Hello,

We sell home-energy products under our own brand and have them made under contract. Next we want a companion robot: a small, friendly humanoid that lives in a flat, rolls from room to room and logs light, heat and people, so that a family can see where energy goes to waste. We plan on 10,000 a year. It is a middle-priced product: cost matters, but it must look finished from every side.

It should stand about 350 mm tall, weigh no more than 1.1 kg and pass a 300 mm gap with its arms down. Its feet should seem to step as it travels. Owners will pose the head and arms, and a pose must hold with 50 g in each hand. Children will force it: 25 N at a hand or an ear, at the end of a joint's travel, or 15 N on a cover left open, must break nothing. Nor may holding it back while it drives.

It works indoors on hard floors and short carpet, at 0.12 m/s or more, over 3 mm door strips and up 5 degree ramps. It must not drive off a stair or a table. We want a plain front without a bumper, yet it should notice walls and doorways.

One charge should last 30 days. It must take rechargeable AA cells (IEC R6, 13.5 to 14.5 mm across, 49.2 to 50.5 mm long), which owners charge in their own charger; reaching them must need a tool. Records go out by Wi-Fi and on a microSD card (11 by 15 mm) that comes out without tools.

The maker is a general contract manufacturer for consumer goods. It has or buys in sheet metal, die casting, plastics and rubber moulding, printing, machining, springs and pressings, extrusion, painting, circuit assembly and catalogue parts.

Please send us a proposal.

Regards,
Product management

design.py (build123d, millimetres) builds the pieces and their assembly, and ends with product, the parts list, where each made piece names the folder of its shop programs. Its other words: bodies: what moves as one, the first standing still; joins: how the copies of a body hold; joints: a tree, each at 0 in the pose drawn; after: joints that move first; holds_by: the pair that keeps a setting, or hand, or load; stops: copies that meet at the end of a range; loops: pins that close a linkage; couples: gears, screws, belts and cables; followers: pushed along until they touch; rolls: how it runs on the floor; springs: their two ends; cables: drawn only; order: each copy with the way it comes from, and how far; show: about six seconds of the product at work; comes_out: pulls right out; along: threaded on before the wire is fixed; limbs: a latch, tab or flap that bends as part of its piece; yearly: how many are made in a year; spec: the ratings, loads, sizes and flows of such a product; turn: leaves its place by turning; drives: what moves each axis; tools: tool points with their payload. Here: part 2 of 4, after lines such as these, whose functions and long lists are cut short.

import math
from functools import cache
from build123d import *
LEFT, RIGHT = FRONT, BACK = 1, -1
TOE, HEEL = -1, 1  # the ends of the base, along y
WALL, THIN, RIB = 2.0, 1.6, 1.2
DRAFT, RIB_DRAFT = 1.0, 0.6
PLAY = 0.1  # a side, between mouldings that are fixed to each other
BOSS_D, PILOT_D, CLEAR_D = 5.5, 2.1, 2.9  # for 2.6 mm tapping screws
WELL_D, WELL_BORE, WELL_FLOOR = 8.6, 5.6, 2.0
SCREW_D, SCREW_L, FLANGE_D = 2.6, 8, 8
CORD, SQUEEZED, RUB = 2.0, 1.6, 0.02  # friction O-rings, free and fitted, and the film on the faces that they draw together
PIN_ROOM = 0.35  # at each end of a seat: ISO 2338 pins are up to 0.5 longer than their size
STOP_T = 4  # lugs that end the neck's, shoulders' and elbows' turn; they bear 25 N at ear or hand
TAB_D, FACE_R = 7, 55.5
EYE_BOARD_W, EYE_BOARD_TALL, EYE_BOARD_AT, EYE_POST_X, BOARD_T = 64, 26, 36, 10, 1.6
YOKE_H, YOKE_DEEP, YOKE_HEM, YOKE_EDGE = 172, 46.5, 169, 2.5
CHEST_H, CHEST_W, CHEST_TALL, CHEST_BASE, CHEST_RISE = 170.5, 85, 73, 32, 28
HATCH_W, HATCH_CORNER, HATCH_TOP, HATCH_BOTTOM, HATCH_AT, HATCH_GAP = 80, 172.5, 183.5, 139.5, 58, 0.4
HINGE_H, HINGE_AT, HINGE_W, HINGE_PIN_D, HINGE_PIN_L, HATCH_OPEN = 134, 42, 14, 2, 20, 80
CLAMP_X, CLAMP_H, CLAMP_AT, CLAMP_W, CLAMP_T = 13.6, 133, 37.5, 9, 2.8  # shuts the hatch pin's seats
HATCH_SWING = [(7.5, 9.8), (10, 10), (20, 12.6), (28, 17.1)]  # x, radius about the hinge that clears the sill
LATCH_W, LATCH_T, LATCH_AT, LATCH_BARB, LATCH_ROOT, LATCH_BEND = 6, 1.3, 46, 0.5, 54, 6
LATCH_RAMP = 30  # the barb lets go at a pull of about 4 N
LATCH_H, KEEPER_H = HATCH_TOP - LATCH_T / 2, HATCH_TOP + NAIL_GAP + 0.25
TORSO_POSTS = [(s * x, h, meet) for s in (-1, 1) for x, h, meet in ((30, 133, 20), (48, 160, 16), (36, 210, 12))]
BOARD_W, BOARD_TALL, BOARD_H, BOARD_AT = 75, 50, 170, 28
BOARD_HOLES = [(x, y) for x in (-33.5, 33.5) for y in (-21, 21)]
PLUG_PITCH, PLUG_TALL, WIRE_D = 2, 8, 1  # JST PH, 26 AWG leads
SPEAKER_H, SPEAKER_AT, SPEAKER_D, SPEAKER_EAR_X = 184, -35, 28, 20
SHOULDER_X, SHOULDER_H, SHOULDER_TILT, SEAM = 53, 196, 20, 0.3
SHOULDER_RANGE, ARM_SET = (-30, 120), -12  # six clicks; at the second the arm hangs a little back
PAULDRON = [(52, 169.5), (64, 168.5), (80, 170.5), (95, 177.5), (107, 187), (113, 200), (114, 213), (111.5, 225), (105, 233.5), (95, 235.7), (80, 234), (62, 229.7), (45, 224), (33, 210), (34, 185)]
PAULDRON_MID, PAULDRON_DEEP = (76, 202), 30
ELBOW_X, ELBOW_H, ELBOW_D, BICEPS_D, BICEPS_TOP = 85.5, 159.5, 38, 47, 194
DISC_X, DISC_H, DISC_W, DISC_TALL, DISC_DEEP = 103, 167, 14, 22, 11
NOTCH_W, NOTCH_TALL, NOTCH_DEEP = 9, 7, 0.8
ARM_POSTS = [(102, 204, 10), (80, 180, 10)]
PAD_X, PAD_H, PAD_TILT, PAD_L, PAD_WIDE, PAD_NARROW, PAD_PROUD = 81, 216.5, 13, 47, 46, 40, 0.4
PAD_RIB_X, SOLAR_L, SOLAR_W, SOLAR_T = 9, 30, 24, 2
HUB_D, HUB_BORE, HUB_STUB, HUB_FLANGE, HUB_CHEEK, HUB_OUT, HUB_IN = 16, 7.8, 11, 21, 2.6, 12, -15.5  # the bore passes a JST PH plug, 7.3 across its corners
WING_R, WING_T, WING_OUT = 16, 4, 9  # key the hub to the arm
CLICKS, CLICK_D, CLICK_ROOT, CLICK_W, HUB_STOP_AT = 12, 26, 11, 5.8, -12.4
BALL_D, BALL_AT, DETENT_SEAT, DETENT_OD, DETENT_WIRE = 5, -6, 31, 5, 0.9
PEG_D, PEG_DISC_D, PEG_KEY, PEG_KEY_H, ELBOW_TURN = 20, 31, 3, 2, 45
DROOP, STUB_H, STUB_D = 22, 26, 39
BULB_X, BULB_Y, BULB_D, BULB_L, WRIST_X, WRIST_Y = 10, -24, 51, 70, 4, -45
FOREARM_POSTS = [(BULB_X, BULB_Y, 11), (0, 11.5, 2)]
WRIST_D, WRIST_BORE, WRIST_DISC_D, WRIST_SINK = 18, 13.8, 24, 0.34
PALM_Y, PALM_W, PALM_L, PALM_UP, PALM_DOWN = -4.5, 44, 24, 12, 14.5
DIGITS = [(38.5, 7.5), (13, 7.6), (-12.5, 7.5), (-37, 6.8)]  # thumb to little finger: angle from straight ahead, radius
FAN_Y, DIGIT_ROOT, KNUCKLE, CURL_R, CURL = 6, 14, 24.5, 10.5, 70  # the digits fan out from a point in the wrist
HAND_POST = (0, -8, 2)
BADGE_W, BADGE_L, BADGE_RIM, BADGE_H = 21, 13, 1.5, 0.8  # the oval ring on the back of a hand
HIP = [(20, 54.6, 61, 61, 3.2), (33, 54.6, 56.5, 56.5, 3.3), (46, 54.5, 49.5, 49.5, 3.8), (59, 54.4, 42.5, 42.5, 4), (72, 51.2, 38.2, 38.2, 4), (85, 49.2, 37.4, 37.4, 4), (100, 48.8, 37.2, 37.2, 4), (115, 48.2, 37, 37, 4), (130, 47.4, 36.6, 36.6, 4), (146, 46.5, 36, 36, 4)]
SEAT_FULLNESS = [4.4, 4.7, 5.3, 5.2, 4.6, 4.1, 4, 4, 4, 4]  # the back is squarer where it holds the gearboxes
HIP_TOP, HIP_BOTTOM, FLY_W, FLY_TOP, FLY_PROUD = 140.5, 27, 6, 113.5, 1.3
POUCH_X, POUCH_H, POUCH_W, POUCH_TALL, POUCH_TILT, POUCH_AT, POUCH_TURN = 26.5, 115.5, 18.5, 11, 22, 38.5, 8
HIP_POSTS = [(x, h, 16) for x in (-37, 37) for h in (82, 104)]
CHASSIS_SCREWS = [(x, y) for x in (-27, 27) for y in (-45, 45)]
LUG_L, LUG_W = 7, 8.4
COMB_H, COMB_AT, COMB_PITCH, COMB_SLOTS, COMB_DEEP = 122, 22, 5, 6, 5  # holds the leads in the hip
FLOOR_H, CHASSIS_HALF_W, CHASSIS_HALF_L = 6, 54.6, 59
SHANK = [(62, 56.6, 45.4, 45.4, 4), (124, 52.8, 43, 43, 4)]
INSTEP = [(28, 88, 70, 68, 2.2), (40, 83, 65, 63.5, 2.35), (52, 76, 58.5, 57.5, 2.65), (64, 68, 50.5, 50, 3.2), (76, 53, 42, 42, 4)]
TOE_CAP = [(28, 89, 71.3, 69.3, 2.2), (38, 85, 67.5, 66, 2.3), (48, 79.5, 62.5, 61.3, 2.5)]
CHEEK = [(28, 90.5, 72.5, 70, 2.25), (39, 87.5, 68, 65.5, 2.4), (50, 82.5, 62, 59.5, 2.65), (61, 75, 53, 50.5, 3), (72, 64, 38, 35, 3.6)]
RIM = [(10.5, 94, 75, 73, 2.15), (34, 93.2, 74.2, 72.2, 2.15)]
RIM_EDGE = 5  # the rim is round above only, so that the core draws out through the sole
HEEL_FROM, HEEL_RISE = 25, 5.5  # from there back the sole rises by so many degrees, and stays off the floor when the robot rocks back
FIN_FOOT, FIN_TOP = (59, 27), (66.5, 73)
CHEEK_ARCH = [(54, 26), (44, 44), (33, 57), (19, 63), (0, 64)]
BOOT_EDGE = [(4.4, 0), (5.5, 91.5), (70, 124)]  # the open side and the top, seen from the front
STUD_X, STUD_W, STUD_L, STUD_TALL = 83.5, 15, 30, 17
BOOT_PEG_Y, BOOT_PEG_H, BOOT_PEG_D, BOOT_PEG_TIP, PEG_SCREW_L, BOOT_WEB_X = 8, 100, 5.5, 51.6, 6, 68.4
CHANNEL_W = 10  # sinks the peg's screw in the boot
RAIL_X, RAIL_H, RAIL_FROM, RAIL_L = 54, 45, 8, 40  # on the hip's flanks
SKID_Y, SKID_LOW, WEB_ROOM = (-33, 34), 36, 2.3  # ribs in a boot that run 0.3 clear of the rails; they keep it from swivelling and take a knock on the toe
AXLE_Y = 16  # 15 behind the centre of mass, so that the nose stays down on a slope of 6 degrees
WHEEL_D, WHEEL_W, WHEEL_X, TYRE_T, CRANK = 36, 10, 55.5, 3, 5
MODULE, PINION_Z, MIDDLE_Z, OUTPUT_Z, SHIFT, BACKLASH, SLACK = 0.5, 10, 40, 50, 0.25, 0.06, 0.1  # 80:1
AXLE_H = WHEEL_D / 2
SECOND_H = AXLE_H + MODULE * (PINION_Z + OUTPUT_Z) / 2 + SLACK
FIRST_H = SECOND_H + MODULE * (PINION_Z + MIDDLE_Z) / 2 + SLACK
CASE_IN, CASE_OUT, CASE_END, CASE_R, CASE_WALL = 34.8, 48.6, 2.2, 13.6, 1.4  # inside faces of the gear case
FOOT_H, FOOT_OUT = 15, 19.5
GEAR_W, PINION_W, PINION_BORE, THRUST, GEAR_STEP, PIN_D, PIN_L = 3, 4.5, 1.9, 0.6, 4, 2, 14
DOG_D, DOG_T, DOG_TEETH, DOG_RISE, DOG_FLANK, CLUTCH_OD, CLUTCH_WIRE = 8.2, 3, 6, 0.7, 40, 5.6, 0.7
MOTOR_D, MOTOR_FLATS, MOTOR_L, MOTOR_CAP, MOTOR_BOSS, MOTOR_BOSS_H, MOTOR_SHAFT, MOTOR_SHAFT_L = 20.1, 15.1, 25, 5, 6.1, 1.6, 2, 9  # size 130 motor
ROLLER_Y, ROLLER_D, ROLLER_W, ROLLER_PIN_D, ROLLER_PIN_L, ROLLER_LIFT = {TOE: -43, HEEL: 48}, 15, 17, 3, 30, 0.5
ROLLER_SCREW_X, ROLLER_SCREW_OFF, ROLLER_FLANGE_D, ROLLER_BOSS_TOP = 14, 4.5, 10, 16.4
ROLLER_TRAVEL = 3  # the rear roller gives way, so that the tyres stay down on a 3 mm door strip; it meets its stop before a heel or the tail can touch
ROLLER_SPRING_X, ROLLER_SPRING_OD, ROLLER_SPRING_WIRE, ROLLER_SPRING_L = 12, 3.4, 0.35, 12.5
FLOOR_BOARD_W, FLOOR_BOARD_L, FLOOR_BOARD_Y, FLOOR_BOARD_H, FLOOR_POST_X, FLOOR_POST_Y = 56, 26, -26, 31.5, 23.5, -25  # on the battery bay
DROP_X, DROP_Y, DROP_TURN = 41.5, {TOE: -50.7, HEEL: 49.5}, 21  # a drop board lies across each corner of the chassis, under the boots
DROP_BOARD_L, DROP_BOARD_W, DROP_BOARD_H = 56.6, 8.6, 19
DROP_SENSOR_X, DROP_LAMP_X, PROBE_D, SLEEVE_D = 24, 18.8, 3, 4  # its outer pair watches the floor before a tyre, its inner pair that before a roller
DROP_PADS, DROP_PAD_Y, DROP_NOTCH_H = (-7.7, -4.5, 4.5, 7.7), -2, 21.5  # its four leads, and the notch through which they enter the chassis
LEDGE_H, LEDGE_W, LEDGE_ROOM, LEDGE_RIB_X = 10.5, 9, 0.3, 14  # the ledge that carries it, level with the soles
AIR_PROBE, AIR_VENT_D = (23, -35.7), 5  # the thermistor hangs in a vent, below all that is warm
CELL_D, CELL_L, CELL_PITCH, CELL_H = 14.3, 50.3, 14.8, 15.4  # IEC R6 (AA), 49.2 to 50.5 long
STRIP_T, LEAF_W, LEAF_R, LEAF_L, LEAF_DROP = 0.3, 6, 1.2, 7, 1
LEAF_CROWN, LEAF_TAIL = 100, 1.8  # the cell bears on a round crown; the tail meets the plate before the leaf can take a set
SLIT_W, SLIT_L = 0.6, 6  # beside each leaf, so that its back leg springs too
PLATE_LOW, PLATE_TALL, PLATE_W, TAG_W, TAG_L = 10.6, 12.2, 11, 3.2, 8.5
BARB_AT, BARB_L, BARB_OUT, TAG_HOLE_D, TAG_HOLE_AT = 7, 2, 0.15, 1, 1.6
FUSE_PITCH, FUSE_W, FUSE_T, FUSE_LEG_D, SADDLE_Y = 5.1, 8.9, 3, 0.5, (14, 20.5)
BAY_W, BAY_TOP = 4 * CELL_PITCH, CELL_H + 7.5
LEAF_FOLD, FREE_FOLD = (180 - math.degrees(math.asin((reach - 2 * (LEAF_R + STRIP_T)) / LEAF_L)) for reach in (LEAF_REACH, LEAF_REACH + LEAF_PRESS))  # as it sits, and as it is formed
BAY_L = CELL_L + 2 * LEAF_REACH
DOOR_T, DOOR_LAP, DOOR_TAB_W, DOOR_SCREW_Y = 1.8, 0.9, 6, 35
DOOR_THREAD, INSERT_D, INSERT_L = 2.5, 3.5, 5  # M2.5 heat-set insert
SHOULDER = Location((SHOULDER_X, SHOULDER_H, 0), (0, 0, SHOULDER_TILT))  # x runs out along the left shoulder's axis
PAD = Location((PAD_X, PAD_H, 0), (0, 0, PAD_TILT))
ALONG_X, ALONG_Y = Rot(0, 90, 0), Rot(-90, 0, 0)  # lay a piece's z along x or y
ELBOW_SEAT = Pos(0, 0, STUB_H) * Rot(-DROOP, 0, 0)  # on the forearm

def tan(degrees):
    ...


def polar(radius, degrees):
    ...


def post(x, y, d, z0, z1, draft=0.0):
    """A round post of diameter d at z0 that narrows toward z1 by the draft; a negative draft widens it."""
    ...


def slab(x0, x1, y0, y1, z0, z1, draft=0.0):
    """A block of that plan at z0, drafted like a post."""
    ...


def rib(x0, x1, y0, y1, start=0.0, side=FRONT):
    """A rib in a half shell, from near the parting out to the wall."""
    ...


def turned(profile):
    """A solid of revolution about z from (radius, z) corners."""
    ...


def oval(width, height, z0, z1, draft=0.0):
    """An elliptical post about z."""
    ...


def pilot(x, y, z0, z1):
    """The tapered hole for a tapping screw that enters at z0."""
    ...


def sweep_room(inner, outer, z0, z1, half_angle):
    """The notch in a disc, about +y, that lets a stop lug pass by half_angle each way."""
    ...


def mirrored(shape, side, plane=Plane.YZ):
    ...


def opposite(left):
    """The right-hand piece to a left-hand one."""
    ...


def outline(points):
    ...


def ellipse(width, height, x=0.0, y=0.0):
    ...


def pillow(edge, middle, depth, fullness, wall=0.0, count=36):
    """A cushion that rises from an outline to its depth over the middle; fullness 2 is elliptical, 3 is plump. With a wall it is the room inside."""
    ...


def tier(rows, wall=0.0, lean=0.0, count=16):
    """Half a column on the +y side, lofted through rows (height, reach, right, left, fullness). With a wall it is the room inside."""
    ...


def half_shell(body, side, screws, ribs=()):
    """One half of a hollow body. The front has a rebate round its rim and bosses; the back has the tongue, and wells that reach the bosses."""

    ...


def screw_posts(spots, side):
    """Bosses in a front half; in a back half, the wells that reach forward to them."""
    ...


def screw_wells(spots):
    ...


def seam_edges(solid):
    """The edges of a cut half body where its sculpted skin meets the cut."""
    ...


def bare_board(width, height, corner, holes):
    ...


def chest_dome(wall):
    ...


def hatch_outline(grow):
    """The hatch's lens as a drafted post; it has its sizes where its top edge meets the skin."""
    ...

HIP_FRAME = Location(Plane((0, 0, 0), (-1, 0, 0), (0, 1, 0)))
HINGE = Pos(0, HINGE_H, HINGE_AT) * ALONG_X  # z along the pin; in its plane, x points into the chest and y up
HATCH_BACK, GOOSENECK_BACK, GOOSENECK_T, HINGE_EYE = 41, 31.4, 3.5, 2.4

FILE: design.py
HATCH_LAND = [(40.5, HATCH_BACK + 0.2), (37, 44.8), (30, 46.4)]  # x, and the depth at which the shell is cut off
SPOKE_ANGLE = 37  # the spoke meets the sill when the hatch is fully open


def sill_clearance(side):
    """What would rub on one half of the sill as the hatch swings."""
    profile = [(0, 0), (HATCH_SWING[0][1], 0), *[(r, side * x) for x, r in HATCH_SWING], (HATCH_SWING[-1][1], side * 70), (0, side * 70)]
    return HINGE * turned(profile)


def make_chest_hatch():
    inner = HATCH_SWING[0][1]
    outer = inner + GOOSENECK_T
    with BuildPart() as gooseneck:
        with BuildSketch():
            Circle(outer)
            Rectangle(2 * outer, outer, align=(Align.MAX, Align.MIN))
            Polygon((0, 0), polar(30, SPOKE_ANGLE), (-30, 30), (-30, 0), align=None, mode=Mode.INTERSECT)
            Circle(inner, mode=Mode.SUBTRACT)
            with Locations(Rot(0, 0, SPOKE_ANGLE) * Pos(0, 0.1 - HINGE_EYE)):
                Rectangle(outer - 0.2, GOOSENECK_T, align=(Align.MIN, Align.MIN))
            Circle(HINGE_EYE)
            Circle(HINGE_PIN_D / 2 + 0.06, mode=Mode.SUBTRACT)
        extrude(amount=HINGE_W, both=True)
    with BuildPart() as hatch:
        add(chest_dome(0))
        add(chest_dome(WALL), mode=Mode.SUBTRACT)
        with BuildSketch(Plane.XZ.offset(-HINGE_H)):  # leaves a land on the rim
            Polygon((-45, 30), (45, 30), *HATCH_LAND, *[(-x, z) for x, z in reversed(HATCH_LAND)], align=None)
        extrude(amount=-60, mode=Mode.SUBTRACT)
        add(slab(-LATCH_W / 2, LATCH_W / 2, HATCH_TOP - LATCH_T + 0.15, HATCH_TOP + 1, LATCH_AT - 4, HATCH_AT - 1, -DRAFT))
        add(hatch_outline(0), mode=Mode.INTERSECT)
        add([sill_clearance(s) for s in (LEFT, RIGHT)], mode=Mode.SUBTRACT)
        with BuildSketch(Plane.YZ):  # the latch's barb
            root, crest = HATCH_TOP - 0.2, KEEPER_H + LATCH_BARB
            Polygon((root, LATCH_AT - 3.9), (crest, LATCH_AT - 1.3), (crest, LATCH_AT - 1), (root, LATCH_AT - 1 + (crest - root) / tan(LATCH_RAMP)), align=None)
        extrude(amount=LATCH_W / 2 - 0.3, both=True)
        drafted = slab(-HINGE_W / 2 + 0.1, HINGE_W / 2 - 0.1, 120, HINGE_H + outer - 0.25, GOOSENECK_BACK, HATCH_AT, -RIB_DRAFT)
        add(HINGE * gooseneck.part & drafted & chest_dome(WALL / 2).fuse(slab(-20, 20, 120, 190, CHEST_BASE - 1, HINGE_AT + 3)))
    return hatch.part


def make_hinge_clamp():
    """Two fingers hold the hatch pin in its seats, and the shut hatch rests on the bar between them."""
    with BuildPart() as clamp:
        with BuildSketch(Plane((0, CLAMP_H, CLAMP_AT - CLAMP_T))):
            SlotCenterToCenter(2 * CLAMP_X, CLAMP_W)
            with GridLocations(2 * CLAMP_X, 0, 2, 1):
                Circle(CLEAR_D / 2, mode=Mode.SUBTRACT)
        extrude(amount=CLAMP_T, taper=RIB_DRAFT)
        add([slab(s * (HINGE_W / 2 + 0.5), s * HINGE_PIN_L / 2, HINGE_H - 2, HINGE_H + 2, CLAMP_AT - 1, HINGE_AT - HINGE_PIN_D / 2 - 0.03, DRAFT) for s in (LEFT, RIGHT)])
        add(HINGE * Rot(0, 0, SPOKE_ANGLE) * slab(0, 18, 0.1 - HINGE_EYE - RUB, 12, -HINGE_W / 2 - 0.3, HINGE_W / 2 + 0.3), mode=Mode.SUBTRACT)
    return clamp.part


def make_main_board():
    return bare_board(BOARD_W, BOARD_TALL, 2, BOARD_HOLES)


def make_speaker_clamp():
    with BuildPart() as clamp:
        with BuildSketch():
            Circle(SPEAKER_D / 2 + 1.5)
            SlotCenterToCenter(2 * SPEAKER_EAR_X, TAB_D)
            Circle(SPEAKER_D / 2 - 1.6, mode=Mode.SUBTRACT)
            with GridLocations(2 * SPEAKER_EAR_X, 0, 2, 1):
                Circle(CLEAR_D / 2, mode=Mode.SUBTRACT)
        extrude(amount=WALL)
    return clamp.part


# ---------------------------------------------------------------- arms


@cache
def make_left_shoulder_hub():
    """Click wheel and stop in the torso, flange and two wings in the arm; the solar leads run through its bore."""
    rim, back, web = CLICK_ROOT - 1.4, -HUB_CHEEK - CLICK_W, -HUB_CHEEK - WALL
    with BuildPart() as hub:
        with BuildSketch(Plane.XY.offset(back)):
            Circle(CLICK_D / 2)
            with PolarLocations(CLICK_ROOT, CLICKS):
                Polygon((0, 0), (4, -4), (4, 4), align=None, mode=Mode.SUBTRACT)
        extrude(amount=CLICK_W)
        add(post(0, 0, 2 * CLICK_ROOT - 0.2, back, HUB_STOP_AT, DRAFT))
        add(sweep_room(1, CLICK_D / 2, HUB_STOP_AT - 1, back, (SHOULDER_RANGE[1] - SHOULDER_RANGE[0]) / 2).rotate(Axis.Z, sum(SHOULDER_RANGE) / 2 - 90), mode=Mode.SUBTRACT)
        add(post(0, 0, 2 * rim, HUB_STOP_AT - 1, web, DRAFT), mode=Mode.SUBTRACT)
        for end, s in zip(SHOULDER_RANGE, (-1, 1)):  # the faces that meet the lug
            face = slab(HUB_BORE / 2 + 1, CLICK_ROOT, s * STOP_T / 2, s * (STOP_T / 2 + 2.4), web + 0.5, HUB_STOP_AT, RIB_DRAFT)
            add(face.rotate(Axis.Z, end) & post(0, 0, rim + CLICK_ROOT, HUB_STOP_AT - 1, 0))
        add(turned([(0, HUB_IN), (HUB_STUB / 2 - 0.5, HUB_IN), (HUB_STUB / 2 - 0.05, HUB_IN + 0.5), (HUB_STUB / 2 + 0.08, -HUB_CHEEK - 1), (HUB_D / 2, -HUB_CHEEK - 1), (HUB_D / 2, HUB_CHEEK + 1), (HUB_D / 2 - 0.1, HUB_OUT), (0, HUB_OUT)]))
        add(post(0, 0, HUB_FLANGE, HUB_CHEEK, HUB_CHEEK + THIN))
        with BuildSketch(Plane.XY.offset(HUB_CHEEK)):
            root, tip = WING_T / 2, WING_T / 2 - WING_R * tan(RIB_DRAFT)
            Polygon((0, -root), (WING_R, -tip), (WING_R, tip), (0, root), (-WING_R, tip), (-WING_R, -tip), align=None, rotation=-ARM_SET)
        extrude(amount=WING_OUT - HUB_CHEEK, taper=RIB_DRAFT)
        add(turned([(0, HUB_IN - 1), (HUB_BORE / 2 + 0.15, HUB_IN - 1), (HUB_BORE / 2, -HUB_CHEEK), (HUB_STUB / 2, -HUB_CHEEK), (HUB_STUB / 2 + 0.2, HUB_OUT + 1), (0, HUB_OUT + 1)]), mode=Mode.SUBTRACT)
    return hub.part


def make_right_shoulder_hub():
    return opposite(make_left_shoulder_hub())


def coil(outer, wire, length):
    return turned([(outer / 2 - wire, 0), (outer / 2, 0), (outer / 2, length), (outer / 2 - wire, length)])


BALL_REST = CLICK_ROOT + BALL_D / 2 * math.sqrt(2)
DETENT_START = BALL_REST + math.sqrt((BALL_D / 2) ** 2 - (DETENT_OD / 2 - DETENT_WIRE) ** 2)


def make_detent_spring():
    return coil(DETENT_OD, DETENT_WIRE, DETENT_SEAT - DETENT_START)


@cache
def pauldron(wall):
    return pillow(outline(PAULDRON), PAULDRON_MID, PAULDRON_DEEP, 2.6, wall, 40)


@cache
def upper_arm_body(wall, side):
    if side == BACK:
        return upper_arm_body(wall, FRONT).mirror(Plane.XY)
    with BuildPart() as arm:
        add(pauldron(wall))
        add(SHOULDER * slab(SEAM + wall, 100, -70, 70, 0, 50, DRAFT), mode=Mode.INTERSECT)
        if wall < WALL:
            fillet(seam_edges(arm.part), YOKE_EDGE - wall)
        with BuildPart(mode=Mode.PRIVATE) as biceps:
            add(Pos(ELBOW_X, 0) * ALONG_Y * turned([(0, ELBOW_H - 4), (ELBOW_D / 2 - wall - 0.6, ELBOW_H - 4), (BICEPS_D / 2 - wall - 1.5, ELBOW_H + 13), (BICEPS_D / 2 - wall, BICEPS_TOP), (0, BICEPS_TOP)]).rotate(Axis.Z, 90))
            add(pillow(ellipse(DISC_W, DISC_TALL, DISC_X, DISC_H), (DISC_X, DISC_H), DISC_DEEP, 2.4, wall, 24))
            add(slab(50, 130, ELBOW_H + RUB + wall, 230, 0, 40, RIB_DRAFT), mode=Mode.INTERSECT)
        add(biceps.part)
    return arm.part


def pad_plan(grow, z0, z1):
    """The pad's outline as a drafted post, z up from its seat."""
    half = PAD_L / 2 + grow
    with BuildPart() as plan:
        with BuildSketch(Plane.XY.offset(z0)) as sketch:
            Polygon((-half, -PAD_WIDE / 2 - grow), (half, -PAD_NARROW / 2 - grow), (half, PAD_NARROW / 2 + grow), (-half, PAD_WIDE / 2 + grow), align=None)
            fillet(sketch.vertices().group_by(Axis.X)[-1], 15 + grow)
            fillet(sketch.vertices().group_by(Axis.X)[0], 7 + grow)
        extrude(amount=z1 - z0, taper=DRAFT)
    return plan.part


def pad_tabs(play):
    reach = (PAD_WIDE + PAD_NARROW) / 4 + 2.2 + play
    return slab(-PAD_RIB_X - 3, PAD_RIB_X + 3, -reach, reach, -play, THIN + play)

def make_shoulder_pad():
    """An opal cap that lets light through to the solar cell in its notch."""

    def cap(wall, grow, bottom):
        with BuildPart() as solid:
            add([(PAD * ALONG_Y).inverse() * mirrored(pauldron(wall), s, Plane.XY) for s in (FRONT, BACK)])
            add(pad_plan(grow, bottom, 26), mode=Mode.INTERSECT)
        return solid.part

    with BuildPart() as pad:
        add(cap(-PAD_PROUD, 0, 0))
        add(pad_tabs(0))
        room = cap(THIN - PAD_PROUD, -THIN, -1)
        for s in (FRONT, BACK):
            room -= slab(-PAD_L, PAD_L, s * 7, s * (7 + RIB), 0, 30, -RIB_DRAFT) - slab(-SOLAR_L / 2 - PLAY, SOLAR_L / 2 + PLAY, -20, 20, -1, SOLAR_T)
        add(room, mode=Mode.SUBTRACT)
    return pad.part


@cache
def upper_arm_half(side):
    slot = (WING_T + PLAY) / 2
    features = [SHOULDER * rib(SEAM + 1, HUB_OUT - 0.7, s * slot, s * (slot + WALL - 0.2), 2, side) for s in (1, -1)]  # pocket for the hub's wing
    features.append(SHOULDER * rib(WING_OUT + 0.4, HUB_OUT - 1, -slot - 1, slot + 1, 2, side))
    features += [PAD * rib(x - RIB / 2, x + RIB / 2, -deep, 25, side=side) for x, deep in ((-PAD_RIB_X, 5), (PAD_RIB_X, 9))]  # seat of the pad and the solar cell
    if side == BACK:
        features.append(rib(ELBOW_X - STOP_T / 2, ELBOW_X + STOP_T / 2, ELBOW_H + 1.5, ELBOW_H + 6, PEG_DISC_D / 2 - 2.8, side))  # stops the elbow
    with BuildPart() as arm:
        add(half_shell(upper_arm_body, side, ARM_POSTS, features))
        add(SHOULDER * ALONG_X * post(0, 0, HUB_D + PLAY, -2, HUB_OUT + 2), mode=Mode.SUBTRACT)
        add(SHOULDER * ALONG_X * post(0, 0, HUB_FLANGE + 0.4, HUB_CHEEK - 0.05, HUB_CHEEK + THIN + PLAY), mode=Mode.SUBTRACT)
        add(Pos(ELBOW_X, 0) * ALONG_Y * post(0, 0, PEG_D + 0.2, ELBOW_H - 2, ELBOW_H + 4), mode=Mode.SUBTRACT)
        add([PAD * ALONG_Y * cut for cut in (pad_plan(0.45, -PLAY, 26), pad_tabs(PLAY))], mode=Mode.SUBTRACT)
        add(PAD * slab(-PAD_RIB_X - 2, PAD_RIB_X + 2, -PLAY - 0.27, 1, 0, side * 23.5, RIB_DRAFT), mode=Mode.SUBTRACT)  # draft on the pad's seat
        if side == FRONT:
            add(slab(ELBOW_X + 2 - NOTCH_W / 2, ELBOW_X + 2 + NOTCH_W / 2, ELBOW_H - 1, ELBOW_H + NOTCH_TALL, 14, 25, -2 * DRAFT) - upper_arm_body(NOTCH_DEEP, side), mode=Mode.SUBTRACT)
    return arm.part


def make_left_arm_front():
    return upper_arm_half(FRONT)


def make_left_arm_back():
    return upper_arm_half(BACK)


def make_right_arm_front():
    return opposite(upper_arm_half(FRONT))


def make_right_arm_back():
    return opposite(upper_arm_half(BACK))


PEG_DISC_AT = RUB + WALL + SQUEEZED + 0.05


def make_elbow_peg():
    top = PEG_DISC_AT + 2.4
    with BuildPart() as peg:
        add(turned([(PILOT_D / 2 + 0.4, 0), (PEG_D / 2 - 0.3, 0), (PEG_D / 2 - 0.05, 0.3), (PEG_D / 2, PEG_DISC_AT), (PEG_DISC_D / 2, PEG_DISC_AT), (PEG_DISC_D / 2, top), (PEG_D / 2 - 1.7, top), (PEG_D / 2 - 1.8, PEG_KEY_H + RIB), (BOSS_D / 2, PEG_KEY_H + RIB), (BOSS_D / 2 - 0.1, SCREW_L - 1), (PILOT_D / 2, SCREW_L - 1), (PILOT_D / 2, 0.4)]))
        add(sweep_room(PEG_DISC_D / 2 - 3.2, PEG_DISC_D / 2, PEG_DISC_AT - 1, top + 1, ELBOW_TURN), mode=Mode.SUBTRACT)
        add([slab(-(PEG_KEY + PLAY) / 2, (PEG_KEY + PLAY) / 2, s * 5, s * PEG_D, -1, PEG_KEY_H + PLAY) for s in (1, -1)], mode=Mode.SUBTRACT)
    return peg.part


@cache
def bulb(wall):
    with BuildPart() as solid:
        with BuildSketch() as half:
            with BuildLine():
                side = Spline(*[(BULB_X + polar(BULB_D / 2 - wall, a)[0], BULB_Y + polar(BULB_L / 2 - wall, a)[1]) for a in range(-90, 91, 10)], tangents=[(1, 0), (-1, 0)])
                Line(side @ 1, side @ 0)
            make_face()
        revolve(half.sketch, Axis((BULB_X, 0, 0), (0, -1, 0)), 180)
        add(slab(-40, 40, WRIST_Y + wall, 40, 0, 40, RIB_DRAFT), mode=Mode.INTERSECT)
        fillet(seam_edges(solid.part), 3 - wall)
    return solid.part


@cache
def forearm_body(wall, side):
    with BuildPart() as forearm:
        add(mirrored(bulb(wall), side, Plane.XY))
        if side == FRONT:
            add(post(0, 0, STUB_D - 2 * wall, 0, 40, 1.5 * DRAFT).rotate(Axis.Z, 60))
            add(ELBOW_SEAT * slab(-40, 40, -60, 60, -wall, 40), mode=Mode.SUBTRACT)
        else:
            add(Solid.make_sphere(STUB_D / 2 - wall, angle2=0).rotate(Axis.Z, 60))
    return forearm.part


@cache
def forearm_half(side):
    with BuildPart() as forearm:
        add(half_shell(forearm_body, side, FOREARM_POSTS))
        add(ALONG_Y * post(WRIST_X, 0, WRIST_D + 0.3, WRIST_Y - 1, WRIST_Y + 4), mode=Mode.SUBTRACT)
        if side == FRONT:
            for y0, y1 in ((5.7, 9), (-4.9, -8.2)):  # keys for the peg
                add(slab(-PEG_KEY / 2, PEG_KEY / 2, y0, y1, 0, 30) & ELBOW_SEAT * slab(-5, 5, -12, 12, -1, PEG_KEY_H))
            with BuildSketch(Plane.XY.offset(STUB_H - 5)):
                with Locations((0, -WALL / 2 * math.sin(math.radians(DROOP)))):
                    SlotOverall(CLEAR_D + 1.2, CLEAR_D, rotation=90)
            extrude(amount=7, mode=Mode.SUBTRACT)
            add(slab(2 - NOTCH_W / 2, 2 + NOTCH_W / 2, -25, -10, BULB_D / 2 + 1, 42, -2 * DRAFT) - post(0, 0, STUB_D - 2 * NOTCH_DEEP, 0, 45, 1.5 * DRAFT), mode=Mode.SUBTRACT)
    return forearm.part


def make_left_forearm_top():
    return forearm_half(FRONT)


def make_left_forearm_bottom():
    return forearm_half(BACK)


def make_right_forearm_top():
    return opposite(forearm_half(FRONT))


def make_right_forearm_bottom():
    return opposite(forearm_half(BACK))


def curl(start):
    """The middle line of a digit, out from the wrist and up."""
    with BuildLine() as path:
        Line((start, 0), (KNUCKLE, 0))
        JernArc((KNUCKLE, 0), (1, 0), CURL_R, CURL)
    return path.wire()


def below_curl():
    """All that lies under the bowl on which the two halves of a hand part."""
    path = curl(0)
    with BuildPart() as bowl:
        with BuildSketch(Plane.XZ):
            with BuildLine():
                add(path)
                Polyline(path @ 1, (90, (path @ 1).Y), (90, -40), (0, -40), (0, 0))
            make_face()
        revolve(axis=Axis.Z)
    return Pos(0, FAN_Y) * bowl.part.rotate(Axis.Z, 90)


def digit(radius):
    path = Plane.XZ * curl(DIGIT_ROOT)
    with BuildPart() as finger:
        with BuildSketch(Plane(path @ 0, (0, 0, -1), path % 0)):
            Circle(radius)
        sweep(path=path)
        add(Plane(path @ 1, (path % 1).cross(Vector(0, 1, 0)), path % 1) * Solid.make_sphere(radius, angle1=0))
    return finger.part


WRIST_DISC_AT = WALL + SQUEEZED + 0.07 - WRIST_SINK


def palm(wall, side):
    return mirrored(pillow(ellipse(PALM_W, PALM_L, 0, PALM_Y), (0, PALM_Y), PALM_UP if side == FRONT else PALM_DOWN, 2.5, wall, 24), side, Plane.XY)


def badge():
    with BuildPart() as ring:
        add(Pos(HAND_POST[:2]) * oval(BADGE_W + 1, BADGE_L + 1, -PALM_DOWN / 2, -PALM_DOWN - 2, 4 * DRAFT))
        add(Pos(HAND_POST[:2]) * oval(BADGE_W - 2 * BADGE_RIM, BADGE_L - 2 * BADGE_RIM, -PALM_DOWN - 2, 0, 2 * DRAFT), mode=Mode.SUBTRACT)
        add(palm(-BADGE_H, BACK), mode=Mode.INTERSECT)
    return ring.part


@cache
def hand_body(wall):
    with BuildPart() as hand:
        for side in (FRONT, BACK):
            add(palm(wall, side))
        for angle, radius in DIGITS:
            add(Pos(0, FAN_Y) * digit(radius - wall).rotate(Axis.Z, angle - 90))
        add(ALONG_Y * turned([(0, -wall), (30, -wall - 1.2), (30, 20), (0, 20)]), mode=Mode.SUBTRACT)
    return hand.part


@cache
def hand_half(side):
    x, y, meet = HAND_POST
    stub, disc = WRIST_D / 2, WRIST_DISC_D / 2
    with BuildPart() as hand:
        add(hand_body(0))
        if side == BACK:
            add(badge())
        add(ALONG_Y * Rot(0, 0, 45) * turned([(0, -3), (stub, -3), (stub, WRIST_DISC_AT - 0.05), (disc, WRIST_DISC_AT + 0.1), (disc, WRIST_DISC_AT + 1.8), (0, WRIST_DISC_AT + 2.3)]))
        add(hand_body(THIN), mode=Mode.SUBTRACT)
        add(ALONG_Y * Rot(0, 0, 45) * post(0, 0, WRIST_BORE, -5, 10), mode=Mode.SUBTRACT)
        add(below_curl(), mode=Mode.SUBTRACT if side == FRONT else Mode.INTERSECT)
        add(screw_posts([HAND_POST], side)[0] & hand_body(THIN / 2))
        if side == BACK:
            add(screw_wells([HAND_POST]), mode=Mode.SUBTRACT)
    return hand.part


def make_left_palm():
    return hand_half(FRONT)


def make_left_hand_back():
    return hand_half(BACK)


def make_right_palm():
    return opposite(hand_half(FRONT))


def make_right_hand_back():
    return opposite(hand_half(BACK))


# ---------------------------------------------------------------- hip column, boots and chassis


@cache
def hip_body(wall, side):
    rows = [(h, depth, half_w, half_w, n if side == FRONT else seat) for (h, half_w, depth, _, n), seat in zip(HIP, SEAT_FULLNESS)]
    return mirrored(HIP_FRAME * tier(rows, wall, DRAFT), side, Plane.XY)


def pouch(side, wall):
    with BuildPart() as block:
        with BuildSketch(Plane(Location((POUCH_X, POUCH_H, 28 - wall), (0, 0, POUCH_TILT)))):
            RectangleRounded(POUCH_W - 2 * wall, POUCH_TALL - 2 * wall, 3 - wall / 2)
        extrude(amount=16, taper=2 * DRAFT)
        split(bisect_by=Plane(Location((POUCH_X, POUCH_H, POUCH_AT - wall), (0, POUCH_TURN, 0))), keep=Keep.BOTTOM)
        if not wall:
            fillet(block.faces().sort_by(Axis.Z)[-1].edges(), 1)
    return mirrored(block.part, side)


BOOT_PEG = Pos(0, BOOT_PEG_H, -BOOT_PEG_Y) * ALONG_X
COMB_X = [(k - (COMB_SLOTS - 1) / 2) * COMB_PITCH for k in range(COMB_SLOTS)]


def clamp_notch(grow):
    """Room for the hinge clamp in the hip's front."""
    half = CLAMP_X + CLAMP_W / 2 + 0.5 + grow
    return slab(-half, half, CLAMP_H - CLAMP_W / 2 - 0.5 - grow, HIP_TOP + 2, CLAMP_AT - 5, CLAMP_AT + 3, -DRAFT)


def hip_half(side):
    lugs = [(x, -y) for x, y in CHASSIS_SCREWS if -y * side > 0]
    shelves = [rib(x - LUG_W / 2, x + LUG_W / 2, HIP_BOTTOM + LUG_L, HIP_BOTTOM + LUG_L + THIN, abs(z) - LUG_W / 2, side) for x, z in lugs]
    stays = [rib(x - RIB / 2, x + RIB / 2, HIP_BOTTOM + LUG_L + 1, HIP_BOTTOM + 2 * LUG_L, abs(z) - 2, side) for x, z in lugs]
    if side == BACK:
        stays += [rib(s * (BOOT_PEG_TIP - PEG_SCREW_L), s * 47.5, BOOT_PEG_H - BOSS_D / 2, BOOT_PEG_H + BOSS_D / 2, BOOT_PEG_Y - BOSS_D / 2, side) for s in (LEFT, RIGHT)]  # back the pegs' screws
        comb = rib(COMB_X[0] - 3, COMB_X[-1] + 3, COMB_H - THIN / 2, COMB_H + THIN / 2, COMB_AT, side)
        stays.append(comb.cut(*[slab(x - WIRE_D / 2, x + WIRE_D / 2, COMB_H - 3, COMB_H + 3, -COMB_AT - COMB_DEEP, 1 - COMB_AT, -DRAFT) for x in COMB_X]))
    with BuildPart() as hip:
        add(half_shell(hip_body, side, HIP_POSTS, shelves + stays))
        add(slab(-60, 60, HIP_BOTTOM, HIP_TOP, 0, 70, RIB_DRAFT).fuse(slab(-60, 60, HIP_BOTTOM, HIP_TOP, 0, -70, RIB_DRAFT)), mode=Mode.INTERSECT)
        add([ALONG_Y * post(x, -z, BOSS_D + 0.3, HIP_BOTTOM + LUG_L + 0.5, HIP_BOTTOM, DRAFT) for x, z in lugs])  # take the chassis screws
        add([ALONG_Y * pilot(x, -z, HIP_BOTTOM - 0.5, HIP_BOTTOM + LUG_L) for x, z in lugs], mode=Mode.SUBTRACT)
        add([post(x, h, (BOSS_D if side == FRONT else WELL_D + 1.6) + 0.6, side * 25, side * 45) for x, h, _ in TORSO_POSTS if h < HIP_TOP], mode=Mode.SUBTRACT)  # the torso's posts pin it here
        add([slab(s * 46, s * RAIL_X, RAIL_H - WALL / 2, RAIL_H + WALL / 2, side * RAIL_FROM, side * RAIL_L, RIB_DRAFT) - hip_body(WALL / 2, side) for s in (LEFT, RIGHT)])  # guide the boots
        if side == FRONT:
            add([pouch(s, 0) - hip_body(WALL / 2, side) for s in (LEFT, RIGHT)])
            add([pouch(s, WALL) for s in (LEFT, RIGHT)], mode=Mode.SUBTRACT)
            add((slab(-FLY_W / 2, FLY_W / 2, HIP_BOTTOM + 2, FLY_TOP, 30, 65, DRAFT) & hip_body(-FLY_PROUD, side)) - hip_body(WALL / 2, side))
            add(clamp_notch(0), mode=Mode.SUBTRACT)
        else:
            for s in (LEFT, RIGHT):  # pegs that guide the boots
                add(BOOT_PEG * post(0, 0, BOOT_PEG_D, s * 47.6, s * BOOT_PEG_TIP, RIB_DRAFT))
                add(BOOT_PEG * pilot(0, 0, s * (BOOT_PEG_TIP + 0.5), s * 45), mode=Mode.SUBTRACT)
    return hip.part


def make_hip_front():
    return hip_half(FRONT)


def make_hip_back():
    return hip_half(BACK)


def boot_tier(rows, wall):
    return Rot(0, 0, -90) * tier(rows, wall)


def beside(points):
    """All that lies outward of a line in the front view."""
    with BuildPart() as solid:
        with BuildSketch(Plane.XZ) as sketch:
            Polygon(points[0], (120, points[0][1]), (120, points[-1][1]), *points[:0:-1], align=None)
            if len(points) > 2:
                fillet(sketch.vertices().sort_by_distance(points[1])[0], 4)
        extrude(amount=100, both=True)
    return solid.part


def cheek_pocket():
    """The arch behind which the cheek is hollow."""
    with BuildPart() as arch:
        with BuildSketch(Plane.YZ.offset(FIN_FOOT[0] - 9)):
            with BuildLine():
                edge = Spline(*CHEEK_ARCH, *[(-y, h) for y, h in CHEEK_ARCH[-2::-1]])
                Line(edge @ 1, edge @ 0)
            make_face()
        extrude(amount=50)
    return arch.part


@cache
def boot_body(wall):
    def lowered(rows):
        return [(rows[0][0] - wall, *rows[0][1:]), *rows[1:-1], (rows[-1][0] - wall, *rows[-1][1:])]

    with BuildPart() as boot:
        add(boot_tier(lowered(RIM), wall))
        fillet(boot.edges().group_by(Axis.Z)[-1].sort_by(SortBy.LENGTH)[-1], RIM_EDGE - wall)
        add(boot_tier(INSTEP, wall))
        add(boot_tier(SHANK, wall) if not wall else boot_tier([SHANK[0], (SHANK[1][0] + 1, *SHANK[1][1:])], wall))
        add(boot_tier(TOE_CAP, wall) & slab(-1, 100, -90, 90, 0, TOE_CAP[-1][0] - 0.5 - wall))
        add(boot_tier(CHEEK, wall) & (cheek_pocket() if wall else beside([FIN_FOOT, FIN_TOP])))
        add(Pos(STUD_X, 0, RIM[1][0] - 4) * pillow(ellipse(STUD_W, STUD_L), (0, 0), STUD_TALL, 3, wall, 24))
    return boot.part


BOOT_CRANK = Pos(0, AXLE_Y, AXLE_H) * ALONG_X
SLOT_LEAN = math.degrees(math.atan2(AXLE_Y - BOOT_PEG_Y, BOOT_PEG_H - AXLE_H))  # the peg's slot points at the crank pin


def below_sole():
    sole = RIM[0][0]
    with BuildPart() as solid:
        with BuildSketch(Plane.YZ):
            Polygon((-120, -40), (120, -40), (120, sole + (120 - HEEL_FROM) * tan(HEEL_RISE)), (HEEL_FROM, sole), (-120, sole), align=None)
        extrude(amount=150, both=True)
    return solid.part


def crank_bore():
    return BOOT_CRANK * post(0, 0, BOOT_PEG_D + 0.3, BOOT_WEB_X - 2, BOOT_WEB_X + 2)


def peg_slot():
    with BuildPart() as slot:
        with BuildSketch(Plane.YZ.offset(BOOT_PEG_TIP - 3.6)):
            with Locations((BOOT_PEG_Y, BOOT_PEG_H)):
                SlotCenterToCenter(2 * CRANK + 1, BOOT_PEG_D + 0.3, rotation=90 + SLOT_LEAN)
        extrude(amount=8)
    return slot.part


@cache
def make_left_boot():
    web_half, low = 7, RIM[0][0] + 1.5
    channel = BOOT_PEG_TIP - 0.25
    with BuildPart() as shell:
        add(boot_body(0))
        with BuildPart(mode=Mode.PRIVATE) as room:
            add(boot_body(WALL))
            add(slab(channel - 1.9, 62, BOOT_PEG_Y - CHANNEL_W / 2 - WALL, BOOT_PEG_Y + CHANNEL_W / 2 + WALL, BOOT_PEG_H - CRANK - 7, 130, -RIB_DRAFT), mode=Mode.SUBTRACT)
            add(slab(BOOT_WEB_X - 0.9, BOOT_WEB_X + 0.9, AXLE_Y - web_half, AXLE_Y + web_half, low, 80, -RIB_DRAFT), mode=Mode.SUBTRACT)  # rides on the crank pin
            add([slab(BOOT_WEB_X, 95, y - 0.5, y + 0.5, low + 6, 80, -RIB_DRAFT) for y in (AXLE_Y - web_half + 1, AXLE_Y + web_half - 1)], mode=Mode.SUBTRACT)
            add([slab(RAIL_X + 0.15, 95, y - RIB / 2, y + RIB / 2, SKID_LOW, 80, -RIB_DRAFT) for y in SKID_Y], mode=Mode.SUBTRACT)
        add(room.part, mode=Mode.SUBTRACT)
        add(beside(BOOT_EDGE), mode=Mode.INTERSECT)
        add(below_sole() & slab(0, 100, HEEL_FROM, 90, 0, 30), mode=Mode.SUBTRACT)
        add(slab(channel, 62, BOOT_PEG_Y - CHANNEL_W / 2, BOOT_PEG_Y + CHANNEL_W / 2, BOOT_PEG_H - CRANK - 5, 130), mode=Mode.SUBTRACT)
        add([peg_slot(), crank_bore()], mode=Mode.SUBTRACT)
        add(BOOT_CRANK * post(0, 0, FLANGE_D + 0.6, 85, 96), mode=Mode.SUBTRACT)  # for the screwdriver
    return shell.part


def make_right_boot():
    return opposite(make_left_boot())


BAY_END = BAY_L / 2
CELL_X = [(k - 1.5) * CELL_PITCH for k in range(4)]
BRIDGES = [(-CELL_PITCH, -1), (0, 1), (CELL_PITCH, -1)]  # x, end of the bay
TERMINALS = [(CELL_X[0], 1), (CELL_X[3], 1)]
ROLLER_H = ROLLER_D / 2
ROLLER_SPRING_AT = ROLLER_H + ROLLER_LIFT + ROLLER_PIN_D / 2
FOOT_X = (CASE_IN + CASE_OUT) / 2
TAG_HOLE_H = PLATE_LOW + PLATE_TALL + TAG_L - TAG_HOLE_AT
FUSE_X, FUSE_H = CELL_X[0] + TAG_W / 2, TAG_HOLE_H + TAG_HOLE_D
FLOOR_POSTS = [(s * FLOOR_POST_X, FLOOR_POST_Y) for s in (LEFT, RIGHT)]
CORNERS = [(s, end) for end in (TOE, HEEL) for s in (LEFT, RIGHT)]
DROP_SENSORS, DROP_LAMPS = ([(-x, 0), (x, 0)] for x in (DROP_SENSOR_X, DROP_LAMP_X))


def chassis_body(wall):
    _, half_w, depth, _, fullness = HIP[0]
    toe, heel = (tier([(FLOOR_H + wall, CHASSIS_HALF_L - 0.6, half_w - 0.5, half_w - 0.5, n), (HIP_BOTTOM + wall, CHASSIS_HALF_L, half_w, half_w, n)], wall) for n in (fullness, SEAT_FULLNESS[0]))
    return heel + toe.mirror(Plane.XZ)


def at_corner(side, end):
    """On the floor under a drop board's screw: x runs along the board and y into the chassis."""
    return Location((side * DROP_X, DROP_Y[end], 0), (0, 0, 90 + 90 * end - side * end * DROP_TURN))


def corner_room(grow, z0, z1):
    """What a corner of the chassis gives up to a drop board; it widens from z0 toward z1."""
    radius = DROP_BOARD_W / 2 + LEDGE_ROOM + grow + abs(z1 - z0) * tan(RIB_DRAFT)
    with BuildPart() as room:
        with BuildSketch(Plane.XY.offset(z1)):
            with Locations((0, radius)):
                RectangleRounded(2 * (DROP_SENSOR_X + radius), 4 * radius, radius, align=(Align.CENTER, Align.MAX))
        extrude(amount=z0 - z1, taper=RIB_DRAFT)
    return room.part


def drop_ledge():
    """Four holes locate the sleeves of lamps and sensors; the board lies on the boss and its rib."""
    with BuildPart() as ledge:
        with BuildSketch(Plane.XY.offset(LEDGE_H + WALL)):
            SlotCenterToCenter(2 * DROP_SENSOR_X, LEDGE_W)
        extrude(amount=-WALL, taper=DRAFT)
        add([post(0, 0, BOSS_D, DROP_BOARD_H, LEDGE_H + 1, -DRAFT), slab(-LEDGE_RIB_X, LEDGE_RIB_X, -RIB / 2, RIB / 2, DROP_BOARD_H, LEDGE_H + 1, -RIB_DRAFT)])
    return ledge.part


def lead_notch(grow):
    half = DROP_PADS[-1] + WIRE_D + grow
    return slab(-half, half, 0, DROP_BOARD_W + grow, DROP_NOTCH_H - grow, HIP_BOTTOM + 1, -3 * DRAFT)


def door_plan(grow, z0, z1):
    with BuildPart() as plate:
        with BuildSketch(Plane.XY.offset(z0)):
            RectangleRounded(BAY_W + 2 * (DOOR_LAP + grow), BAY_L + 2 * (DOOR_LAP + grow), 0.8 + grow)
            with Locations((0, DOOR_SCREW_Y - 3)):
                SlotCenterToCenter(6, TAB_D + 2 * grow, rotation=90)
        extrude(amount=z1 - z0)
    return plate.part

def make_chassis():
    top, half_w = FLOOR_H + WALL, BAY_W / 2
    corners = [at_corner(*place) for place in CORNERS]
    with BuildPart() as room:
        add(chassis_body(WALL))
        add([place * corner_room(WALL, HIP_BOTTOM + WALL + 1, FLOOR_H) for place in corners], mode=Mode.SUBTRACT)
    with BuildPart() as chassis:
        add(chassis_body(0))
        add(room.part, mode=Mode.SUBTRACT)
        add([place * cut for place in corners for cut in (corner_room(0, LEDGE_H, FLOOR_H - 1), corner_room(0, LEDGE_H + WALL, HIP_BOTTOM + 1), lead_notch(0))], mode=Mode.SUBTRACT)
        add([place * drop_ledge() for place in corners])
        add([place * post(x, y, SLEEVE_D + 2 * PLAY, LEDGE_H - 1, LEDGE_H + WALL + 1) for place in corners for x, y in DROP_SENSORS + DROP_LAMPS], mode=Mode.SUBTRACT)
        add([place * pilot(0, 0, DROP_BOARD_H + 0.5, DROP_BOARD_H + BOARD_T - SCREW_L - 0.7) for place in corners], mode=Mode.SUBTRACT)
        add(slab(-half_w - 2.2, half_w + 2.2, -BAY_END - 2.2, BAY_END + 2.2, top - 1, BAY_TOP + THIN, DRAFT))  # battery bay
        add(slab(-half_w - 2.4, half_w + 2.4, -BAY_END - 2.6, BAY_END + 2.6, top - 1, top + 1.2))
        add([post(x, y, WELL_D, HIP_BOTTOM, top - 1, -RIB_DRAFT) for x, y in CHASSIS_SCREWS])
        add([post(s * FOOT_X, AXLE_Y + way * FOOT_OUT, BOSS_D, FOOT_H, top - 1, -DRAFT) for s in (LEFT, RIGHT) for way in (1, -1)])
        add(post(0, DOOR_SCREW_Y, 2 * INSERT_D, FLOOR_H + SCREW_L + 2.4, top - 1, -DRAFT))
        add(slab(-RIB, RIB, BAY_END + 1, DOOR_SCREW_Y, FLOOR_H + SCREW_L + 2, top - 1, -DRAFT))
        add(slab(-TAB_D / 2 - 1.4, TAB_D / 2 + 1.4, BAY_END + 1, DOOR_SCREW_Y + TAB_D / 2 + 1.2, top - 1, top + 1.4))
        add([post(x, y, BOSS_D, FLOOR_BOARD_H, BAY_TOP + 1, -DRAFT) for x, y in FLOOR_POSTS])
        add([pilot(x, y, FLOOR_BOARD_H + 0.5, BAY_TOP + THIN - 0.2) for x, y in FLOOR_POSTS], mode=Mode.SUBTRACT)
        add(post(*AIR_PROBE, AIR_VENT_D, FLOOR_H - 1, top + 0.5), mode=Mode.SUBTRACT)
        fuse_x = FUSE_X + FUSE_PITCH / 2
        for y in SADDLE_Y:  # the fuse lies in two saddles
            saddle = slab(fuse_x - FUSE_W / 2 - THIN, fuse_x + FUSE_W / 2 + THIN, y - RIB / 2, y + RIB / 2, FUSE_H + FUSE_T / 2, BAY_TOP + 1, -RIB_DRAFT)
            add(saddle - slab(fuse_x - FUSE_W / 2 - PLAY, fuse_x + FUSE_W / 2 + PLAY, y - 2, y + 2, FUSE_H - FUSE_T / 2, FUSE_H + FUSE_T, -RIB_DRAFT))
        seat = ROLLER_SPRING_AT + ROLLER_SPRING_L
        add([post(s * ROLLER_SPRING_X, ROLLER_Y[HEEL], ROLLER_SPRING_OD + 2.6, seat + THIN, top - 1, -RIB_DRAFT) for s in (LEFT, RIGHT)])
        for end, lift, travel, play in ((TOE, 0, 0, 0.03), (HEEL, ROLLER_LIFT, ROLLER_TRAVEL, PLAY)):  # the rear roller stands just clear of the floor, and its pin slides up against two springs
            y, screw_y, half = ROLLER_Y[end], ROLLER_Y[end] - end * ROLLER_SCREW_OFF, ROLLER_PIN_L / 2 + PIN_ROOM
            add(slab(-half - 1.5, half + 1.5, y - 3.1, y + 3.1, top - 1, ROLLER_H + lift + travel + 3.2, DRAFT))
            add([post(s * ROLLER_SCREW_X, screw_y, BOSS_D, ROLLER_BOSS_TOP + lift, top - 1, -DRAFT) for s in (LEFT, RIGHT)])
            add(slab(-ROLLER_W / 2 - 0.4, ROLLER_W / 2 + 0.4, y - ROLLER_D / 2 - 0.7, y + ROLLER_D / 2 + 0.7, FLOOR_H - 1, 14 + travel, -RIB_DRAFT * bool(travel)), mode=Mode.SUBTRACT)
            add(slab(-half, half, y - ROLLER_PIN_D / 2 - play, y + ROLLER_PIN_D / 2 + play, ROLLER_H + lift + travel + ROLLER_PIN_D / 2, FLOOR_H - 1, -RIB_DRAFT * bool(travel)), mode=Mode.SUBTRACT)
            add([post(s * ROLLER_SPRING_X, y, ROLLER_SPRING_OD + 0.2, seat, FLOOR_H - 1, -RIB_DRAFT) for s in (LEFT, RIGHT) if travel], mode=Mode.SUBTRACT)
            add([pilot(s * ROLLER_SCREW_X, screw_y, FLOOR_H - 0.5, FLOOR_H + lift + SCREW_L + 0.8) for s in (LEFT, RIGHT)], mode=Mode.SUBTRACT)
            add([post(s * ROLLER_SCREW_X, screw_y, ROLLER_FLANGE_D + 0.4, FLOOR_H - 1, FLOOR_H + lift) for s in (LEFT, RIGHT) if lift], mode=Mode.SUBTRACT)
        add(slab(-half_w, half_w, -BAY_END, BAY_END, BAY_TOP, FLOOR_H - 1, -RIB_DRAFT), mode=Mode.SUBTRACT)
        add(door_plan(0.15, FLOOR_H - 1, FLOOR_H + DOOR_T), mode=Mode.SUBTRACT)
        add([slab(x - THIN / 2, x + THIN / 2, -CELL_L / 2 + 3, CELL_L / 2 - 3, BAY_TOP - 4.4, BAY_TOP + 0.5, -DRAFT) for x in (-CELL_PITCH, 0, CELL_PITCH)])  # part the cells
        slots = [(x, end, (CELL_PITCH + PLATE_W) / 2) for x, end in BRIDGES] + [(x, end, PLATE_W / 2) for x, end in TERMINALS]  # hold the contacts
        add([slab(x + s * (half - 1.2), x + s * (half + 2), end * (BAY_END - STRIP_T - 1.3), end * (BAY_END + 1), PLATE_LOW + 2, BAY_TOP + 0.5, -RIB_DRAFT) for x, end, half in slots for s in (1, -1)])
        add([slab(x - half + 0.05, x + half - 0.05, end * (BAY_END - STRIP_T - 0.15), end * BAY_END, BAY_TOP, PLATE_LOW - 1, -RIB_DRAFT) for x, end, half in slots], mode=Mode.SUBTRACT)
        add([slab(x - TAG_W / 2 - 0.3, x + TAG_W / 2 + 0.3, BAY_END - 1.1, BAY_END, BAY_TOP - 1, BAY_TOP + 3) for x, _ in TERMINALS], mode=Mode.SUBTRACT)
        add([slab(x - DOOR_TAB_W / 2 - 0.2, x + DOOR_TAB_W / 2 + 0.2, -BAY_END - 2.7, -BAY_END + 1, FLOOR_H - 1, top + 3.2) for x in (-CELL_PITCH, CELL_PITCH)], mode=Mode.SUBTRACT)
        add(post(0, DOOR_SCREW_Y, INSERT_D, FLOOR_H, FLOOR_H + DOOR_T + INSERT_L + 1.2), mode=Mode.SUBTRACT)
        add([post(x, y, WELL_BORE, HIP_BOTTOM - WELL_FLOOR, FLOOR_H - 1, -RIB_DRAFT) + post(x, y, CLEAR_D, HIP_BOTTOM - 3, HIP_BOTTOM + 1) for x, y in CHASSIS_SCREWS], mode=Mode.SUBTRACT)
        for s in (LEFT, RIGHT):
            add([pilot(s * FOOT_X, AXLE_Y + way * FOOT_OUT, FOOT_H + 0.5, top - 0.4) for way in (1, -1)], mode=Mode.SUBTRACT)
            add(slab(s * (CASE_IN - CASE_END - 0.3), s * (CASE_OUT + CASE_END + 0.3), AXLE_Y - 12, AXLE_Y + 12, FLOOR_H - 1, top + 3), mode=Mode.SUBTRACT)  # the gear case dips through
            with BuildSketch(Plane.YZ.offset(s * CHASSIS_HALF_W)):  # notch for the wheel's hub
                with Locations((AXLE_Y, AXLE_H)):
                    Circle(4.4)
                    Polygon((-4.4, 0), (4.4, 0), (4.8, 12), (-4.8, 12), align=None)
            extrude(amount=3, both=True, mode=Mode.SUBTRACT)
    return chassis.part


def on_floor_board(x, y):
    """A place on the chassis as the floor board has it; the board lies parts down."""
    return -x, y - FLOOR_BOARD_Y


def make_floor_board():
    return bare_board(FLOOR_BOARD_W, FLOOR_BOARD_L, 2, [on_floor_board(*place) for place in FLOOR_POSTS])


def make_drop_board():
    with BuildPart() as board:
        with BuildSketch():
            SlotOverall(DROP_BOARD_L, DROP_BOARD_W)
            Circle(CLEAR_D / 2, mode=Mode.SUBTRACT)
        extrude(amount=BOARD_T)
    return board.part


def make_roller_spring():
    return coil(ROLLER_SPRING_OD, ROLLER_SPRING_WIRE, ROLLER_SPRING_L)


def make_battery_door():
    top = FLOOR_H + WALL
    with BuildPart() as door:
        add(door_plan(0, FLOOR_H, FLOOR_H + DOOR_T))
        for x in (-CELL_PITCH, CELL_PITCH):  # tabs that hook over the chassis floor
            add(slab(x - DOOR_TAB_W / 2, x + DOOR_TAB_W / 2, -BAY_END - 1.5, -BAY_END + 0.4, FLOOR_H + 0.4, top + 1.7))
            add(slab(x - DOOR_TAB_W / 2, x + DOOR_TAB_W / 2, -BAY_END - 5, -BAY_END, top + PLAY, top + 1.7))
        add([slab(-BAY_W / 2 + 1.5, BAY_W / 2 - 1.5, y - 0.6, y + 0.6, FLOOR_H + 1, CELL_H - CELL_D / 2 - 0.05) for y in (-14, 14)])  # carry the cells
        add(post(0, DOOR_SCREW_Y, CLEAR_D, FLOOR_H - 1, top + 1), mode=Mode.SUBTRACT)
    return door.part


def contact(leaves, tag):
    """A plate on z = 0 with a leaf folded back from its lower edge for each cell, as the cell holds it pressed in; a barb on each side bites into its slot."""
    half = (leaves[-1] - leaves[0] + PLATE_W) / 2
    with BuildPart() as strip:
        with BuildSketch() as plate:
            Rectangle(2 * half, PLATE_TALL, align=(Align.CENTER, Align.MIN))
            for s in (1, -1):
                add(Face(Wire.make_polygon([(s * half, BARB_AT), (s * (half + BARB_OUT), BARB_AT), (s * half, BARB_AT + BARB_L)][::s])))
            if tag:
                Rectangle(TAG_W, PLATE_TALL + TAG_L, align=(Align.CENTER, Align.MIN))
                with Locations((0, PLATE_TALL + TAG_L - TAG_HOLE_AT)):
                    Circle(TAG_HOLE_D / 2, mode=Mode.SUBTRACT)
            with Locations([(x, 0) for x in leaves]):
                Rectangle(LEAF_W, LEAF_DROP, align=(Align.CENTER, Align.MAX))
            with Locations([(x + s * (LEAF_W + SLIT_W) / 2, 0) for x in leaves for s in (1, -1)]):
                SlotOverall(2 * SLIT_L, SLIT_W, rotation=90, mode=Mode.SUBTRACT)
        extrude(amount=STRIP_T)
        for x in leaves:
            with BuildLine(Plane.YZ.offset(x)) as path:
                fold = JernArc((-LEAF_DROP, STRIP_T / 2), (-1, 0), LEAF_R + STRIP_T / 2, -LEAF_FOLD)
                ramp = Line(fold @ 1, fold @ 1 + LEAF_L * (fold % 1))
                crown = JernArc(ramp @ 1, ramp % 1, LEAF_R + STRIP_T / 2, -LEAF_CROWN)
                Line(crown @ 1, crown @ 1 + LEAF_TAIL * (crown % 1))
            with BuildSketch(Plane.XZ.offset(LEAF_DROP)):
                with Locations((x, STRIP_T / 2)):
                    Rectangle(LEAF_W, STRIP_T)
            sweep(path=path.line)
    return strip.part


def make_bridge_contact():
    return contact([-CELL_PITCH / 2, CELL_PITCH / 2], False)


def make_end_contact():
    return contact([0], True)


def make_roller():
    half, bore = ROLLER_W / 2, ROLLER_PIN_D / 2 + 0.06
    with BuildPart() as roller:
        with BuildSketch(Plane.XZ):
            with BuildLine():
                tread = ThreePointArc((ROLLER_D / 2 - 1.9, -half), (ROLLER_D / 2, 0), (ROLLER_D / 2 - 1.9, half))
                Polyline(tread @ 1, (4.6, half), (4.4, 1), (3.1, 1), (2.9, half), (bore + 0.1, half), (bore, 0), (bore + 0.1, -half), (2.9, -half), (3.1, -1), (4.4, -1), (4.6, -half), tread @ 0)
            make_face()
        revolve(axis=Axis.Z)
    return roller.part


# ---------------------------------------------------------------- drive


def teeth(count, z0, z1, turn=0.0):
    """Involute teeth of 20 degrees, one of them on +x; pinions are shifted out and wheels in."""
    shift = SHIFT if count == PINION_Z else -SHIFT
    pitch = MODULE * count / 2
    base, root, tip = pitch * math.cos(math.radians(20)), pitch + MODULE * (shift - 1.25), pitch + MODULE * (shift + (0.85 if count == PINION_Z else 1))

    def half_angle(radius):
        pressure = math.acos(min(base / radius, 1))
        return math.degrees((MODULE * (math.pi / 2 + 2 * shift * tan(20)) - BACKLASH / 2) / (2 * pitch) + tan(20) - math.radians(20) - math.tan(pressure) + pressure)

    low = max(base, root)
    corners, edges = [], []
    for k in range(count):
        middle = turn + 360 * k / count
        for way in (-1, 1):
            flank = [Vector(polar(r, middle + way * half_angle(r))) for r in (low, (low + tip) / 2, tip)][::-way]
            foot = [Vector(polar(root, middle + way * half_angle(low)))] * (low > root)
            corners += [[p] for p in foot] + [flank] if way < 0 else [flank] + [[p] for p in foot]
    for run, following in zip(corners, corners[1:] + corners[:1]):
        if len(run) == 3:
            edges.append(Edge.make_three_point_arc(*run))
        edges.append(Edge.make_line(run[-1], following[0]))
    return Solid.extrude(Pos(0, 0, z0) * Face(Wire(edges)), (0, 0, z1 - z0))


def make_motor_pinion():
    with BuildPart() as pinion:
        add(teeth(PINION_Z, 0, PINION_W))
        add(turned([(0, 0), (MOTOR_SHAFT / 2 + 0.2, 0), (PINION_BORE / 2, 0.3), (PINION_BORE / 2, PINION_W), (0, PINION_W)]), mode=Mode.SUBTRACT)
    return pinion.part


GEAR_L = GEAR_W + PINION_W + 2 * THRUST
GEARS_AT = [(FIRST_H, CASE_IN + PLAY), (SECOND_H, CASE_IN + PLAY + GEAR_STEP)]  # height, inner end


def make_compound_gear():
    with BuildPart() as gear:
        add(teeth(MIDDLE_Z, THRUST, THRUST + GEAR_W, 180 / MIDDLE_Z))
        add(post(0, 0, MODULE * MIDDLE_Z - 4.5, THRUST + 1.7, THRUST + GEAR_W + 1), mode=Mode.SUBTRACT)
        add(teeth(PINION_Z, THRUST + 1, GEAR_L - THRUST))
        add(post(0, 0, 3.8, 0, GEAR_L))
        add(post(0, 0, PIN_D + 0.12, -1, GEAR_L + 1), mode=Mode.SUBTRACT)
    return gear.part


def dog_teeth(z, grow=0.0):
    """Radial ridges that push the output gear back against its spring when the wheel is held."""
    with BuildPart() as ridges:
        for k in range(DOG_TEETH):
            with BuildSketch(Plane(Rot(0, 0, 360 * k / DOG_TEETH) * Location(Plane.YZ.offset(2.5 - grow)))):
                with Locations((0, z)):
                    Trapezoid(2.1 + 4 * grow, DOG_RISE + grow, DOG_FLANK, align=(Align.CENTER, Align.MIN))
            extrude(amount=DOG_D / 2 - 2.7 + 2 * grow)
    return ridges.part
